**Dial hygrometer for saunas: product brief**

**Who and why**
- Home sauna owners and small spas want to know how humid the cabin is before and after throwing water.
- They read it from the bench, through steam. Nobody wants batteries in that heat.

**What it must do**
- Show relative humidity (RH) from 0 to 100 % with a pointer on a round dial.
- Be readable to the nearest 10 % from 2 m, and marked in 1 % steps from 5 to 30 %, the usual sauna climate.
- Read within 10 % RH once set.
- Settle within ten minutes of a change.
- Let the owner correct the reading by at least 15 % RH either way, without dismantling it, using a flat screwdriver (ISO 2380, 0.4 x 2.5 or 0.5 x 3 mm). A careless 30 N push must do no harm.

**Where it lives**
- On a cabin wall at up to 100 °C, with steam, splashes and condensation.
- It hangs on one wood screw, 3 to 3.5 mm, head up to 7 mm across.

**Limits**
- Outside diameter: 110 mm at most.
- Depth from the wall: 25 mm at most.
- Mass: 100 g at most, for cheap postage.

**Business**
- Volume: 30,000 a year.
- Factory cost: 4.50 euros at most, for a shelf price near 25 euros.

**Who makes it**
- A sheet-metal pressing shop that also turns small parts and assembles by hand.
- There is money for one injection mould, no more.
- The shop cannot make humidity-sensitive material.

**Design reasoning**

**What turns the pointer**

Heat rules out a battery, so humidity itself has to move the pointer. A wide scale helps a reader in steam. I choose 270 degrees for 0 to 100 %, which makes 1 % equal to 2.7 degrees.

A stretched hair is the first candidate. It grows about 2 %, so 70 mm of it gives 1.4 mm. Turning a drum through 270 degrees (4.71 rad) directly would need a drum of 0.3 mm radius. That means a lever or gears, with their cost and friction.

The other candidate is a spiral of metal foil with moisture-absorbing paper on one face. The paper swells, the foil does not, and the whole strip changes its curvature. I estimate 0.0303 rad per mm of strip, so 155 mm gives 4.7 rad, or 269 degrees, with no gearing. The spiral wins. The shop cannot laminate it, so it is bought, wound and sorted, in 0.07 mm bronze and 0.08 mm aramid paper, 4 mm wide. Its turns lie at 1.1 mm pitch, which leaves 0.95 mm between faces at 25 % RH.

The spiral is weak, at about 0.11 N mm/rad. Everything it turns must be light and run freely.

**How large a face**

At 100 mm outside, the fine marks start at about 32 mm radius and stand 1.5 mm apart there. An 80 mm gauge would squeeze them to 1.2 mm. A 110 mm one would grow from about 82 g to about 97 g, with almost nothing left under the limit. I settle on 100 mm.

Mass also picks the metal. Case and bezel together weigh about 20 g in 0.5 mm aluminium. In steel they would weigh about 60 g and take the gauge to about 120 g. A moulded case would use up the only mould, so I press the case and keep the mould for a spacer ring.

**Correcting it from behind**

Turning the dial against the pointer would put the scale 40 degrees askew for a 15 % correction. Slipping the pointer on its spindle would mean removing the glass. Instead I anchor the spiral's outer end in a brass carrier that turns on the bearing bush. Turn the carrier and the spiral, spindle and pointer follow.

A wave washer pushes the carrier back against an E-clip with 15 N. I estimate about 20 N mm of friction, still to be tested. The spiral can pull with only 0.11 x 4.7 = 0.5 N mm, so the setting stays put. The carrier's rear arm has a screwdriver slot on the axis, behind an 8 mm hole in the case.

The carrier is an open bracket in 0.8 mm brass. A 30 N push acts 9.5 mm from its web, where the anchor window leaves 13 mm of width: 30 x 9.5 / (13 x 0.8² / 6) = 206 MPa. A careless push at the far rim of the 8 mm hole, 4 mm further out, gives 292 MPa. Half-hard brass yields at about 360 MPa, so it bears both. Brass also takes soft solder, so the spiral's tail is soldered from outside the web.

**A bearing with almost no torque to spare**

The spindle's 1.27 mm journal runs dry in a 1.3 mm bore. With 4.5 mm of plain bore, the 0.03 mm clearance lets a 32 mm pointer tilt by 0.21 mm at the tip. End play is 0.2 mm, between a collar on the spindle and the pointer's hub. The bush is turned from free-cutting brass. The spindle is a more ductile brass, because its slit end is squeezed onto the spiral, and it is nickel plated.

The pointer is 0.2 mm aluminium, 1.2 mm wide. It ends at 32 mm radius, where the marks begin, so it hides none of them. Its short tail does not balance it: the excess blade, 16 mg at 19 mm, gives 0.003 N mm, which droops the reading by 0.6 % RH at worst. A counterweight would add mass and bearing friction, so I accept the droop.

**Holding the front without screws**

The case wall is 95 mm across and steps out through a 45 degree shoulder to a 98.6 mm collar. The shoulder centres and seats the dial, and its underside gives the bezel something to grip. On the dial stand the spacer, a 93 x 1.5 mm silicone O-ring and 2 mm float glass. The bezel slides over the collar and its skirt is rolled under the shoulder. A screwed bezel would need lugs or threads and more handwork. The price of rolling is that the front cannot be reopened.

The O-ring is squeezed by 0.3 mm. It takes up tolerances and cushions the glass; it seals nothing. The collar leaves the glass 0.3 mm all round, because aluminium shrinks more than glass on cooling.

**Air**

The spiral must feel the cabin's air. Four groups of eight slots, 3 x 9.7 mm, open about 900 mm² of the side wall. On the wall, two groups sit below the middle and two above, so warm air can rise through. Condensation behind the dial dries out by the same way. Ahead of it there are no slots, so fogging under the glass is to be tested; if it lingers, the dial needs vent holes.

**Making it at 30,000 a year**

- The case is blanked, drawn, trimmed and pierced by four side cams, one stroke per group. The owner grips it at the vent slots to take it off the wall, and a polish alone would leave edges there that can cut fingers. So the slots are deburred, inside and out, ahead of polishing. The bezel is drawn and its window punched. Both are polished; how long the shine lasts in steam is to be tested.
- The dial is struck from 0.8 mm aluminium. One engraved punch sinks all its lines as V-grooves, which are filled black. The deepest is 0.24 mm, 0.3 of the sheet. Numerals are print and belong to the artwork.
- The carrier comes from a progressive die and the pointer from a compound die. The hub is cold headed, then drilled and reamed.
- The spacer is moulded in glass-filled PBT in the dial's colour, with its gates on two hidden flats.
- Spiral, washer, E-clip, O-ring and glass are bought.

**Assembly**

Pinch the spiral in the spindle's slit. Slide both sideways into the carrier and solder the outer tail. Stake the pointer to the hub. Press the bush into the dial; add washer and carrier from behind, then the E-clip from the side. Press the hub onto the spindle at a known humidity, with a packing behind the spindle to take the force. Lower the dial into the case, its lug in the notch. Add spacer with O-ring, then glass, then bezel, and roll it shut.

**Check against the brief**

- Diameter 100 mm of 110, depth 22.2 mm of 25: met.
- Mass about 82 g of 100: met.
- Scale 0 to 100 %, with 1 % marks from 5 to 30 %: met. The spiral's full sweep is to be tested on samples.
- Reading from 2 m: 10 % moves the tip 15 mm, and the bold lines are 0.6 mm wide. To be tested in steam.
- Within 10 % RH: to be tested. Set at 75 %, a spiral 10 degrees off in span errs by 2.8 % at zero; heat adds about 1.7, droop 0.6 and friction perhaps 0.7. Only the offset can be corrected, not the span.
- Ten minutes to settle: to be tested.
- Correction of 15 %: met; the carrier turns all the way round, and its 3.6 x 0.65 mm slot takes both the 0.5 x 3 and the 0.4 x 2.5 mm blade.
- 30 N push: to be tested. The dial bows about 1 mm, and the hub has 1.5 mm to the glass at the forward end of its play, which leaves 1.5 - 1 = 0.5 mm. With the spacer, the case's collar and the bezel's skirt each 0.5 mm shorter, nothing would be left in hand.
- 100 °C: the spacer's plastic is good for 130 °C in dry air and the spiral is ordered for 120 °C; the spiral's bond and the plastic's life in steam are to be tested.
- Splashes: not shown. Water can reach the spiral through the slots, and cold drops may crack the hot glass. Try both; if either fails, the slots need a baffle or the glass must be toughened.
- Wall screw: met, with an 8 mm entry for the 7 mm head and a 4 mm neck for the 3.5 mm shank.
- One mould: met.
- 4.50 euros: not costed; quotes and timed handwork must settle it before release. Direct drive, the struck scale and the rolled bezel serve it; deburring the slots adds a step to it.

One weak spot remains in the tools. The carrier's 0.65 mm slot is narrower than its 0.8 mm strip, so that punch is slender. The die must guide it close to its tip, and its life has to be proved on the strip.

design.py (build123d, millimetres) builds the pieces and their assembly, and ends with product, the parts list, where each made piece names the folder of its shop programs. Its other words: bodies: what moves as one, the first standing still; joins: how the copies of a body hold; joints: a tree, each at 0 in the pose drawn; holds_by: the pair that keeps a setting, or hand, or load; flexible: thin and springy; order: each copy with the way it comes from, and how far; show: about six seconds of the product at work; set: formed after fitting; flexes: a piece that bends as the hinge; yearly: how many are made in a year; spec: the ratings, loads, sizes and flows of such a product.

FILE: design.py
"""Sauna hygrometer: a moisture-sensitive spiral turns a pointer over a 270 degree dial."""

from math import cos, radians, sin, tan

from build123d import *


SHEET = 0.5  # case and bezel
CARRIER_T = 0.8
BEND_R = SHEET  # inside radius of restruck corners
MID_R, DRAW_R = BEND_R + SHEET / 2, 2.5 * SHEET  # mid-sheet radii, restruck and drawn
CORNER_R, HEAD_R, LEAD_IN = 0.3, 0.2, 0.1  # punched corners, headed edges, chamfers

# Case
CASE_D, CASE_R = 95, 2
SHOULDER_Z = 14  # where the dial seats and centres on the 45 degree shoulder
COLLAR_D, CASE_H = 98.6, 20  # centres spacer and glass
VENT_W, VENT_H, VENT_Z = 3, 9.7, 2.8
VENTS, VENT_PITCH = 8, 5.1  # one group, pierced in one stroke
VENT_GROUPS = [-52 + 90 * n for n in range(4)]  # degrees
ACCESS_D = 8  # lets a screwdriver reach the carrier
KEYHOLE_D, KEYHOLE_W = 8, 4  # for a 3 to 3.5 mm wood screw, head to 7 mm
KEYHOLE_Y, KEYHOLE_RISE = 30, 7
KEY_W, KEY_L, NOTCH_D = 1.2, 0.6, 2.2  # the dial's lug, in a round notch of the shoulder

# Dial: angles run anticlockwise from +x, readings are % RH
DIAL_D, DIAL_T, DIAL_HOLE = 95.5, 0.8, 3.2
SWEEP = 270
PER_CENT = SWEEP / 100
ZERO_AT = 90 + SWEEP / 2
READING = 46.3
SCALE_R, FINE_R, TICK_R = 41.5, 36, 32.3  # ticks run outward from TICK_R
BOLD_W, THIN_W, ARC_W = 0.6, 0.3, 0.4
SINK = 0.4  # the lines are V-grooves, this share of their width deep
TICKS = {  # width, outer radius, readings
    "bold": (BOLD_W, SCALE_R, range(0, 101, 10)),
    "thin": (THIN_W, SCALE_R, range(5, 100, 10)),
    "fine": (THIN_W, FINE_R, [rh for rh in range(5, 30) if rh % 5]),
}

# Spacer, glass and bezel
GLASS_GAP = 4.5  # from the dial's face; clears the hub when 30 N on the carrier bows the dial by 1 mm
SPACER_HOLE, SPACER_H, SPACER_DRAFT = 91.8, 4.3, 2
SPACER_FOOT_D, LEDGE_D, LEDGE_T = 94.8, 97.2, 1
GATE_FLAT = 0.5  # depth of two flats on the ledge's rim, which keep the gates' stubs off the collar
# An O-ring cushions the glass and seals nothing. It is stretched over the spacer's lip, on its ledge;
# the case's collar shuts the groove, which it fills to 78 %.
GASKET_D, CORD, SQUEEZE = 93, 1.5, 0.3
LIP_D, LEDGE_Z = 93.8, GLASS_GAP - CORD + SQUEEZE
GLASS_D, GLASS_T = 97, 2
BEZEL_D, WINDOW_D = 100, 93
ROLL_L = 0.5  # the skirt's edge that lies on the shoulder
BEAD_R, BEAD_DIP = 1.5, 35  # mid-sheet radius; degrees that it runs past its crown

# Wave washer: 15 N and 500 MPa as fitted, which drags the carrier with 23 N mm. Pressed flat it has 900 MPa
# and springs back, so the dial is its overload stop.
WASHER_D, WASHER_HOLE, WASHER_T = 12, 3.2, 0.25  # for M3
WASHER_FREE, WASHER_GAP = 0.7, 0.45
GROOVE_D, CLIP_D, CLIP_T, CLIP_MOUTH = 2.3, 6, 0.6, 1.94  # DIN 6799 2.3

# Bush: its head stands on the dial, its knurled neck is pressed in, and the carrier turns on its shank
HEAD_D, HEAD_H = 4.2, 1.5
NECK_D, NECK_L = DIAL_HOLE + 0.05, 0.7
SEAT_D, SHANK_L = 3, 4.3
BORE_D, RECESS_D, RECESS_L = 1.3, 2.3, 1.2  # the hub's pipe runs in the recess
BEARING_L = SHANK_L + HEAD_H - RECESS_L
GROOVE_W, GROOVE_AT = CLIP_T + 0.05, DIAL_T + WASHER_GAP + CARRIER_T + CLIP_T  # its rear flank, from the head

# Pointer and hub
POINTER_L, POINTER_TAIL, POINTER_W, POINTER_T = 32, 6.8, 1.2, 0.2
HUB_D, CAP_T = 5.2, 0.6
EYE_D, SPIGOT_D = 2.65, 2.55
STAKE_D, STAKE_H = 3, 0.25  # staked round the pipe, beyond the end of the press fit
PIPE_D, PIPE_L = 1.8, 1.7
SOCKET_D, SOCKET_L = 1, 1.8

# Spindle
JOURNAL_D, TIP_D = BORE_D - 0.03, SOCKET_D + 0.02  # running fit; light press fit
END_PLAY = 0.2
JOURNAL_L, TIP_L = BEARING_L + END_PLAY, 1.2
ARBOR_D, ARBOR_L, THRUST_D = 2.4, 5.7, 3.6  # the arbor's unslit end is a thrust collar
SLIT_W, SLIT_L = 0.4, 5.1  # as sawn, before it is pinched on the coil
SHUT_L = 0.6  # the prongs' ends, pressed shut behind the strip

# Coil: a hygrometer spiral, which comes laminated, wound, heat-set and sorted by deflection. The porous aramid
# paper on its inner face swells 0.9 % from dry to wet. That straightens the 155 mm of free strip by 0.0303 rad/mm:
# 270 degrees, clockwise at the spindle, at a rate of 0.11 N mm/rad. 70 K of heat shift it by under 2 % RH.
FOIL_T, PAPER_T, STRIP_W = 0.07, 0.08, 4
STRIP_T = FOIL_T + PAPER_T
COIL_R, COIL_PITCH, HALF_TURNS = 2.4, 1.1, 9  # its shape at 25 % RH, where it lies true
ELBOW_R, ELBOW_ANGLE = COIL_R / 3, 120  # from the slit into the first turn
INNER_TAIL, OUTER_TAIL = 2 * (COIL_R - ELBOW_R) * sin(radians(ELBOW_ANGLE)), 2.5
COIL_PATH = [  # from the inner end: a straight's length, or a bend's (radius, angle)
    INNER_TAIL, (ELBOW_R, ELBOW_ANGLE), (COIL_R, 270 - ELBOW_ANGLE),
    *[(COIL_R + n * COIL_PITCH / 2, 180) for n in range(1, HALF_TURNS + 1)],
    (ELBOW_R, -90), OUTER_TAIL,
]

# Carrier, of half-hard strip: 30 N on the screwdriver gives 210 MPa. x of the web is that of its mid-plane
CARRIER_BEND_R = CARRIER_T
CARRIER_MID_R = CARRIER_BEND_R + CARRIER_T / 2
CARRIER_HOLE, CARRIER_W, CARRIER_H = 3.1, 14, 12.4
ENTRY_W = 1.6  # lets the spindle in from the side, but not the bush out
WEB_X = 9.5
BLADE_L, BLADE_W = 3.6, 0.65  # slot for an ISO 2380 blade of 0.5 x 3 or 0.4 x 2.5
ANCHOR_W, ANCHOR_H = 1, STRIP_W + 2 * CORNER_R  # the web's window for the coil's outer tail
ANCHOR_Y = -ELBOW_R - (ANCHOR_W - STRIP_T) / 2  # the tail's bare face lies on its side

DIAL_FACE_Z = SHOULDER_Z + DIAL_T
GLASS_Z = DIAL_FACE_Z + GLASS_GAP
GASKET_Z = GLASS_Z - (CORD - SQUEEZE) / 2
BEZEL_Z = GLASS_Z + GLASS_T
CARRIER_Z = SHOULDER_Z - WASHER_GAP
SPINDLE_Z = DIAL_FACE_Z - SHANK_L - END_PLAY / 2
COIL_Z = SPINDLE_Z - ARBOR_L + SHUT_L
ANCHOR_Z = COIL_Z + STRIP_W / 2
HUB_Z = SPINDLE_Z + JOURNAL_L

ON_BASE = (Align.CENTER, Align.CENTER, Align.MIN)


def angle_of(reading):
    return ZERO_AT - PER_CENT * reading


def inside_vents(group):
    r, angle = CASE_D / 2 - VENT_W, radians(VENT_GROUPS[group])
    return [r * cos(angle), r * sin(angle), VENT_Z + VENT_H / 2]


def drawn_shell(mid_line):
    """A round pressing of one thickness, from its mid-line (radius, height)."""
    with BuildPart() as shell:
        with BuildSketch(Plane.XZ):
            trace(mid_line.edges(), line_width=SHEET)
        revolve(axis=Axis.Z)
    return shell.part


def on_shoulder(r, depth):
    """The point at radius r that lies so deep under the dial's conical seat."""
    return Vector(r, SHOULDER_Z + r - DIAL_D / 2 - depth / sin(radians(45)))


def notch_plane():
    r, z, _ = on_shoulder((DIAL_D + KEY_L) / 2, 0)
    return Plane((0, r, z), z_dir=(0, 1, -1))


def case_cup():
    wall, collar, back = (CASE_D - SHEET) / 2, (COLLAR_D - SHEET) / 2, SHEET / 2
    with BuildLine() as mid:
        FilletPolyline((0, back), (wall, back), on_shoulder(wall, SHEET / 2), on_shoulder(collar, SHEET / 2),
                       (collar, CASE_H), radius=[CASE_R - SHEET / 2, DRAW_R, DRAW_R])
    return drawn_shell(mid.line)


def make_case():
    cup = case_cup()
    with BuildPart() as case:
        add(cup)
        with BuildSketch(*[Plane.YZ.rotated((0, 0, angle)) for angle in VENT_GROUPS]):
            with Locations((0, VENT_Z + VENT_W / 2)), GridLocations(VENT_PITCH, 0, VENTS, 1):
                Circle(VENT_W / 2)
                Rectangle(VENT_W, VENT_H - VENT_W / 2, align=(Align.CENTER, Align.MIN))
            fillet(vertices().group_by(Axis.Y)[-1], CORNER_R)
        extrude(amount=CASE_D, mode=Mode.SUBTRACT)
        with BuildSketch():  # access hole and keyhole
            Circle(ACCESS_D / 2)
            with Locations((0, KEYHOLE_Y)):
                Circle(KEYHOLE_D / 2)
            with Locations((0, KEYHOLE_Y + KEYHOLE_RISE / 2)):
                SlotCenterToCenter(KEYHOLE_RISE, KEYHOLE_W, rotation=90)
        extrude(amount=SHEET, mode=Mode.SUBTRACT)
        with BuildSketch(notch_plane()):
            Circle(NOTCH_D / 2)
        extrude(amount=2 * SHEET, both=True, mode=Mode.SUBTRACT)
    return case.part


def bezel_cup(rolled=True):
    """The lip's underside is z = 0. The skirt is drawn straight, and rolled under the case's shoulder."""
    wall = (BEZEL_D - SHEET) / 2
    land = wall - BEAD_R - (BEAD_R + MID_R) * sin(radians(BEAD_DIP))
    roll_r = DRAW_R + SHEET
    foot = on_shoulder(wall, 1.5 * SHEET).Y + roll_r * tan(radians(45 / 2)) - BEZEL_Z
    if not rolled:
        foot -= roll_r * radians(45) + ROLL_L
    with BuildLine() as mid:
        lip = Line((0, SHEET / 2), (land, SHEET / 2))
        rise = JernArc(lip @ 1, lip % 1, MID_R, BEAD_DIP)
        bead = JernArc(rise @ 1, rise % 1, BEAD_R, -90 - BEAD_DIP)
        skirt = Line(bead @ 1, (wall, foot))
        if rolled:
            roll = JernArc(skirt @ 1, skirt % 1, roll_r, -45)
            PolarLine(roll @ 1, ROLL_L, direction=roll % 1)
    return drawn_shell(mid.line)


def make_bezel(rolled=True):
    cup = bezel_cup(rolled)
    with BuildPart() as bezel:
        add(cup)
        Hole(WINDOW_D / 2)
    return bezel.part


def make_spacer():
    bore, lip, ledge, foot = SPACER_HOLE / 2, LIP_D / 2, LEDGE_D / 2, SPACER_FOOT_D / 2
    slope, under = tan(radians(SPACER_DRAFT)), LEDGE_Z - LEDGE_T
    with BuildPart() as spacer:
        with BuildSketch(Plane.XZ):
            Polygon((bore, 0), (foot, 0), (foot + slope * under, under), (ledge, under), (ledge, LEDGE_Z),
                    (lip, LEDGE_Z), (lip, SPACER_H), (bore + slope * SPACER_H, SPACER_H), align=None)
            fillet(vertices().filter_by(lambda v: v.X < ledge and 0 < v.Y < SPACER_H), CORNER_R)
        revolve(axis=Axis.Z)
        Box(COLLAR_D, LEDGE_D - 2 * GATE_FLAT, SPACER_H, align=ON_BASE, mode=Mode.INTERSECT)  # gate flats
    return spacer.part


def make_gasket():
    with BuildPart() as ring:
        Torus((LIP_D + CORD) / 2, CORD / 2)
    return ring.part


def make_glass():
    with BuildPart() as glass:
        Cylinder(GLASS_D / 2, GLASS_T, align=ON_BASE)
    return glass.part


def tick_groove(width, outer_r):
    """A V-groove along +x, below z = 0."""
    depth = SINK * width
    with BuildPart() as groove:
        with BuildSketch(Plane.YZ.offset(TICK_R)):
            Polygon((-width / 2, 0), (0, -depth), (width / 2, 0), align=None)
        extrude(amount=outer_r - TICK_R)
        with Locations((TICK_R, 0, -depth), (outer_r, 0, -depth)):
            Cone(0, width / 2, depth, align=ON_BASE)
    return groove.part


def make_dial():
    grooves = [(tick_groove(width, outer_r), readings) for width, outer_r, readings in TICKS.values()]
    with BuildPart() as dial:
        with BuildSketch():
            Circle(DIAL_D / 2)
            with Locations((0, DIAL_D / 2)):
                RectangleRounded(KEY_W, 2 * KEY_L, CORNER_R)
            Circle(DIAL_HOLE / 2, mode=Mode.SUBTRACT)
        extrude(amount=-DIAL_T)
        with BuildSketch(Plane.XZ.rotated((0, 0, angle_of(100)))):
            with Locations((SCALE_R, 0)):
                Polygon((-ARC_W / 2, 0), (0, -SINK * ARC_W), (ARC_W / 2, 0), align=None)
        revolve(axis=Axis.Z, revolution_arc=SWEEP, mode=Mode.SUBTRACT)
        for groove, readings in grooves:
            with Locations([Rot(Z=angle_of(rh)) for rh in readings]):
                add(groove, mode=Mode.SUBTRACT)
    return dial.part


def make_pointer():
    with BuildPart() as pointer:
        with BuildSketch():
            with Locations(((POINTER_L - POINTER_TAIL) / 2, 0)):
                RectangleRounded(POINTER_L + POINTER_TAIL, POINTER_W, CORNER_R)
            Circle(HUB_D / 2)
            fillet(vertices().filter_by(lambda v: abs(v.X) < HUB_D / 2), CORNER_R)
            Circle(EYE_D / 2, mode=Mode.SUBTRACT)
        extrude(amount=POINTER_T)
    return pointer.part


def make_hub(staked=True):
    """The pipe's end is z = 0. The spigot's shoulder is staked out under the pointer."""
    proud = STAKE_H * (STAKE_D**2 - PIPE_D**2) / (SPIGOT_D**2 - PIPE_D**2)
    ring_d, ring_h = (STAKE_D, STAKE_H) if staked else (SPIGOT_D, proud)
    with BuildPart() as hub:
        with Locations((0, 0, PIPE_L + POINTER_T)):
            Cylinder(HUB_D / 2, CAP_T, align=ON_BASE)
        fillet(edges().sort_by(Axis.Z)[-1], HEAD_R)
        with Locations((0, 0, PIPE_L)):
            Cylinder(SPIGOT_D / 2, POINTER_T, align=ON_BASE)
        with Locations((0, 0, PIPE_L - ring_h)):
            Cylinder(ring_d / 2, ring_h, align=ON_BASE)
        Cylinder(PIPE_D / 2, PIPE_L, align=ON_BASE)
        Cylinder(SOCKET_D / 2, SOCKET_L, align=ON_BASE, mode=Mode.SUBTRACT)
    return hub.part


def make_bush():
    """The head's underside is z = 0."""
    with BuildPart() as bush:
        Cylinder(HEAD_D / 2, HEAD_H, align=ON_BASE)
        with Locations((0, 0, -NECK_L)):
            Cylinder(NECK_D / 2, NECK_L, align=ON_BASE)
        with Locations((0, 0, -SHANK_L)):
            Cylinder(SEAT_D / 2, SHANK_L, align=ON_BASE)
        rims = edges().sort_by(Axis.Z)
        chamfer([rims[0], rims[-1]], LEAD_IN)
        with BuildSketch(Plane.XY.offset(-GROOVE_AT)):
            Circle(SEAT_D / 2)
            Circle(GROOVE_D / 2, mode=Mode.SUBTRACT)
        extrude(amount=GROOVE_W, mode=Mode.SUBTRACT)
        with Locations((0, 0, HEAD_H)):
            CounterBoreHole(BORE_D / 2, RECESS_D / 2, RECESS_L)
        chamfer(faces().sort_by(Axis.Z)[0].inner_wires()[0].edges(), LEAD_IN)
    return bush.part


def make_spindle(pinched=True):
    """The thrust shoulder is z = 0. The slit's prongs are pinched on the coil's tail and staked shut behind it."""
    closing = (SLIT_W - STRIP_T) / 2 if pinched else 0
    lean = Vector(0, -closing, STRIP_W + SHUT_L - SLIT_L)
    with BuildPart() as spindle:
        with BuildSketch(Plane.XY.offset(SLIT_L - ARBOR_L)):
            Circle(ARBOR_D / 2)
            split(bisect_by=Plane.ZX.offset(SLIT_W / 2))
        extrude(amount=lean.length, dir=lean.normalized())
        extrude(faces().sort_by(Axis.Z)[0], amount=STRIP_W)
        extrude(Pos(Y=-STRIP_T / 2 if pinched else 0) * faces().sort_by(Axis.Z)[0], amount=SHUT_L)
        mirror(about=Plane.XZ)
        with Locations((0, 0, SLIT_L - ARBOR_L)):
            Cylinder(THRUST_D / 2, ARBOR_L - SLIT_L, align=ON_BASE)
        Cylinder(JOURNAL_D / 2, JOURNAL_L, align=ON_BASE)
        Cylinder(TIP_D / 2, JOURNAL_L + TIP_L, align=ON_BASE)
        chamfer(edges().sort_by(Axis.Z)[-1], LEAD_IN)
    return spindle.part


def make_coil():
    with BuildPart() as coil:
        with BuildSketch():
            with BuildLine():
                at, heading = Vector(-INNER_TAIL / 2, 0), Vector(1, 0)
                for move in COIL_PATH:
                    if isinstance(move, tuple):
                        run = JernArc(at, heading, move[0], -move[1])
                    else:
                        run = Line(at, at + heading * move)
                    at, heading = run @ 1, run % 1
            trace(line_width=STRIP_T)
        extrude(amount=STRIP_W)
    return coil.part


def make_carrier():
    """An open bracket below z = 0: a plate on the bush, a web that anchors the coil, a slotted arm behind."""
    plate, arm = -CARRIER_T / 2, CARRIER_T / 2 - CARRIER_H
    with BuildPart() as carrier:
        with BuildSketch(Plane.XZ):
            with BuildLine():
                FilletPolyline((0, plate), (WEB_X, plate), (WEB_X, arm), (0, arm), radius=CARRIER_MID_R)
            trace(line_width=CARRIER_T)
        extrude(amount=CARRIER_W / 2, both=True)
        with Locations((0, 0, plate), (0, 0, arm)):
            Cylinder(CARRIER_W / 2, CARRIER_T)
        with BuildSketch():
            Circle(CARRIER_HOLE / 2)
            Rectangle(CARRIER_W, ENTRY_W, align=(Align.MAX, Align.CENTER))
        extrude(amount=-CARRIER_T, mode=Mode.SUBTRACT)
        with BuildSketch(Plane.YZ.offset(WEB_X)):
            with Locations((ANCHOR_Y, ANCHOR_Z - CARRIER_Z)):
                RectangleRounded(ANCHOR_W, ANCHOR_H, CORNER_R)
        extrude(amount=CARRIER_T, both=True, mode=Mode.SUBTRACT)
        with BuildSketch(Plane.XY.offset(-CARRIER_H)):
            SlotOverall(BLADE_L, BLADE_W)
        extrude(amount=CARRIER_T, mode=Mode.SUBTRACT)
    return carrier.part


def make_clip():
    with BuildPart() as clip:
        with BuildSketch():
            Circle(CLIP_D / 2)
            Circle(GROOVE_D / 2, mode=Mode.SUBTRACT)
            Rectangle(CLIP_D, CLIP_MOUTH, align=(Align.MIN, Align.CENTER), mode=Mode.SUBTRACT)
        extrude(amount=CLIP_T)
    return clip.part


def make_wave_washer():
    with BuildPart() as washer:
        with BuildSketch(Plane.XZ):
            with BuildLine():
                rim = WASHER_GAP - WASHER_T / 2
                ThreePointArc((-WASHER_D / 2, rim), (0, WASHER_T / 2), (WASHER_D / 2, rim))
            trace(line_width=WASHER_T)
        extrude(amount=WASHER_D, both=True)
        Cylinder(WASHER_D / 2, WASHER_D, mode=Mode.INTERSECT)
        Hole(WASHER_HOLE / 2)
    return washer.part


if __name__ == "__main__":
    assembly = Compound(children=[
        Location((0, 0, 0)) * make_case(),  # Case-1
        Location((0, 0, DIAL_FACE_Z)) * make_dial(),  # Dial-1
        Location((0, 0, DIAL_FACE_Z)) * make_spacer(),  # Spacer-1
        Location((0, 0, GASKET_Z)) * make_gasket(),  # Gasket-1
        Location((0, 0, GLASS_Z)) * make_glass(),  # Glass-1
        Location((0, 0, BEZEL_Z)) * make_bezel(),  # Bezel-1
        Location((0, 0, DIAL_FACE_Z)) * make_bush(),  # Bush-1
        Location((0, 0, CARRIER_Z)) * make_wave_washer(),  # Wave washer-1
        Location((0, 0, CARRIER_Z)) * make_carrier(),  # Carrier-1
        Location((0, 0, DIAL_FACE_Z - GROOVE_AT)) * make_clip(),  # Clip-1
        Location((0, 0, COIL_Z)) * make_coil(),  # Coil-1
        Location((0, 0, SPINDLE_Z)) * make_spindle(),  # Spindle-1
        Location((0, 0, HUB_Z)) * make_hub(),  # Hub-1
        Location((0, 0, HUB_Z + PIPE_L), angle_of(READING)) * make_pointer(),  # Pointer-1
    ])

product = {
    "name": "Sauna dial hygrometer",
    "yearly": 30000,
    "pieces": {
        "Case": {"folder": "case", "material": "aluminium 3003-H14", "finish": "polished aluminium"},
        "Bezel": {"folder": "bezel", "material": "aluminium 3003-H14", "finish": "polished aluminium", "set": True},
        "Spacer": {"folder": "spacer", "material": "PBT-GF30", "finish": "#d4d5d9 plastic"},
        "Dial": {"folder": "dial", "material": "aluminium 5052-H32", "finish": "#d4d5d9 paint", "inside": "black paint"},
        "Pointer": {"folder": "pointer", "material": "aluminium 5052-H32", "finish": "black paint"},
        "Hub": {"folder": "hub", "material": "brass C260", "finish": "black paint", "set": True},
        "Bush": {"folder": "bush", "material": "brass C360", "finish": "brass"},
        "Spindle": {"folder": "spindle", "material": "brass C260", "finish": "nickel", "set": True},
        "Carrier": {"folder": "carrier", "material": "brass C260", "finish": "brass"},
        "Coil": {"bought": f"hygrometer spiral 16 x {STRIP_W}, aramid paper {PAPER_T} on bronze foil {FOIL_T}, "
                           f"heat-set, {SWEEP} +/- 10 deg for 0 to 100 % RH, to 120 C",
                 "material": "phosphor bronze and aramid paper laminate", "finish": "bronze", "grams": 0.44,
                 "flexible": True},
        "Wave washer": {"bought": f"single-wave spring washer {WASHER_HOLE} x {WASHER_D} x {WASHER_T}, "
                                  f"free height {WASHER_FREE}, 15 N at {WASHER_GAP}",
                        "material": "stainless spring steel 301", "finish": "stainless steel", "flexible": True},
        "Clip": {"bought": f"DIN6799 {GROOVE_D}", "material": "stainless spring steel 301",
                 "finish": "stainless steel", "flexible": True},
        "Gasket": {"bought": f"ORING {GASKET_D}x{CORD}", "material": "silicone", "finish": "light grey rubber"},
        "Glass": {"bought": f"float glass disc {GLASS_D} x {GLASS_T}, edge ground", "material": "glass",
                  "finish": "clear", "grams": 37},
    },
    # Only the coil's outer end moves with the carrier; its inner end turns with the hand
    "bodies": {"case": ["Case-1"], "carrier": ["Carrier-1", "Coil-1"], "hand": ["Spindle-1", "Hub-1", "Pointer-1"]},
    "joins": [
        ["Bezel-1", "Case-1", "crimp"],  # rolled shut at a set load, so the O-ring's squeeze is always the same
        ["Bush-1", "Dial-1", "press"],
        ["Clip-1", "Bush-1", "snap"],
        ["Hub-1", "Pointer-1", "stake"],
        ["Hub-1", "Spindle-1", "press"],
        ["Spindle-1", "Coil-1", "stake"],
        ["Carrier-1", "Coil-1", "solder"],  # soft solder, from outside the web, with the spindle held in a jig
    ],
    "joints": [
        {"name": "adjust", "type": "hinge", "on": "case", "moves": "carrier", "at": [0, 0, CARRIER_Z],
         "axis": [0, 0, -1], "holds_by": ["Wave washer-1", "Carrier-1"]},
        {"name": "humidity", "type": "hinge", "on": "carrier", "moves": "hand", "at": [0, 0, ANCHOR_Z],
         "axis": [0, 0, -1], "range": [-READING * PER_CENT, (100 - READING) * PER_CENT],
         "flexes": "Coil-1", "holds_by": "load"},  # humidity sets the coil's free shape; there are no stops
    ],

    "order": [
        {"group": "sensor", "steps": [
            {"put": ["Coil-1"]},
            {"put": ["Spindle-1"], "from": [0, 0, 1], "travel": 10}]},
        {"group": "needle", "steps": [
            {"put": ["Pointer-1"]},
            {"put": ["Hub-1"], "from": [0, 0, 1], "travel": 10}]},
        {"group": "bracket", "steps": [
            {"put": ["Carrier-1"]},
            {"put": ["@sensor"], "from": [-1, 0, 0], "travel": 25}]},
        {"group": "movement", "steps": [
            {"put": ["Dial-1"]},
            {"put": ["Bush-1"], "from": [0, 0, 1], "travel": 10},
            {"put": ["Wave washer-1"], "from": [0, 0, -1], "travel": 10},
            {"put": ["@bracket"], "from": [0, 0, -1], "travel": 10},
            {"put": ["Clip-1"], "from": [-1, 0, 0], "travel": 60},
            # A packing between the carrier's arm and the spindle's end backs the spindle on the press's bed
            {"put": ["@needle"], "from": [0, 0, 1], "travel": 10}]},
        {"group": "cushion", "steps": [
            {"put": ["Spacer-1"]},
            {"put": ["Gasket-1"], "from": [0, 0, 1], "travel": 10}]},
        {"put": ["Case-1"]},
        {"put": ["@movement"], "from": [0, 0, 1], "travel": 30},
        {"put": ["@cushion"], "from": [0, 0, 1], "travel": 20},
        {"put": ["Glass-1"], "from": [0, 0, 1], "travel": 20},
        {"put": ["Bezel-1"], "from": [0, 0, 1], "travel": 20},
    ],
    "show": [
        {"move": {"humidity": (5 - READING) * PER_CENT}, "seconds": 1.5},
        {"move": {"humidity": (95 - READING) * PER_CENT}, "seconds": 2},
        {"move": {"humidity": 0}, "seconds": 1.5},
        {"move": {"adjust": 20 * PER_CENT}, "seconds": 0.7},
        {"move": {"adjust": 0}, "seconds": 0.7},
    ],
    "spec": {
        "size": [BEZEL_D, BEZEL_D, 22.2],
        "loads": [{"on": "Carrier-1", "newtons": 30, "way": [0, 0, 1], "at": [0, 0, CARRIER_Z - CARRIER_H]}],
        "flows": [{"of": "air", "in": inside_vents(0), "out": inside_vents(2), "bore": VENT_W}],
    },
}
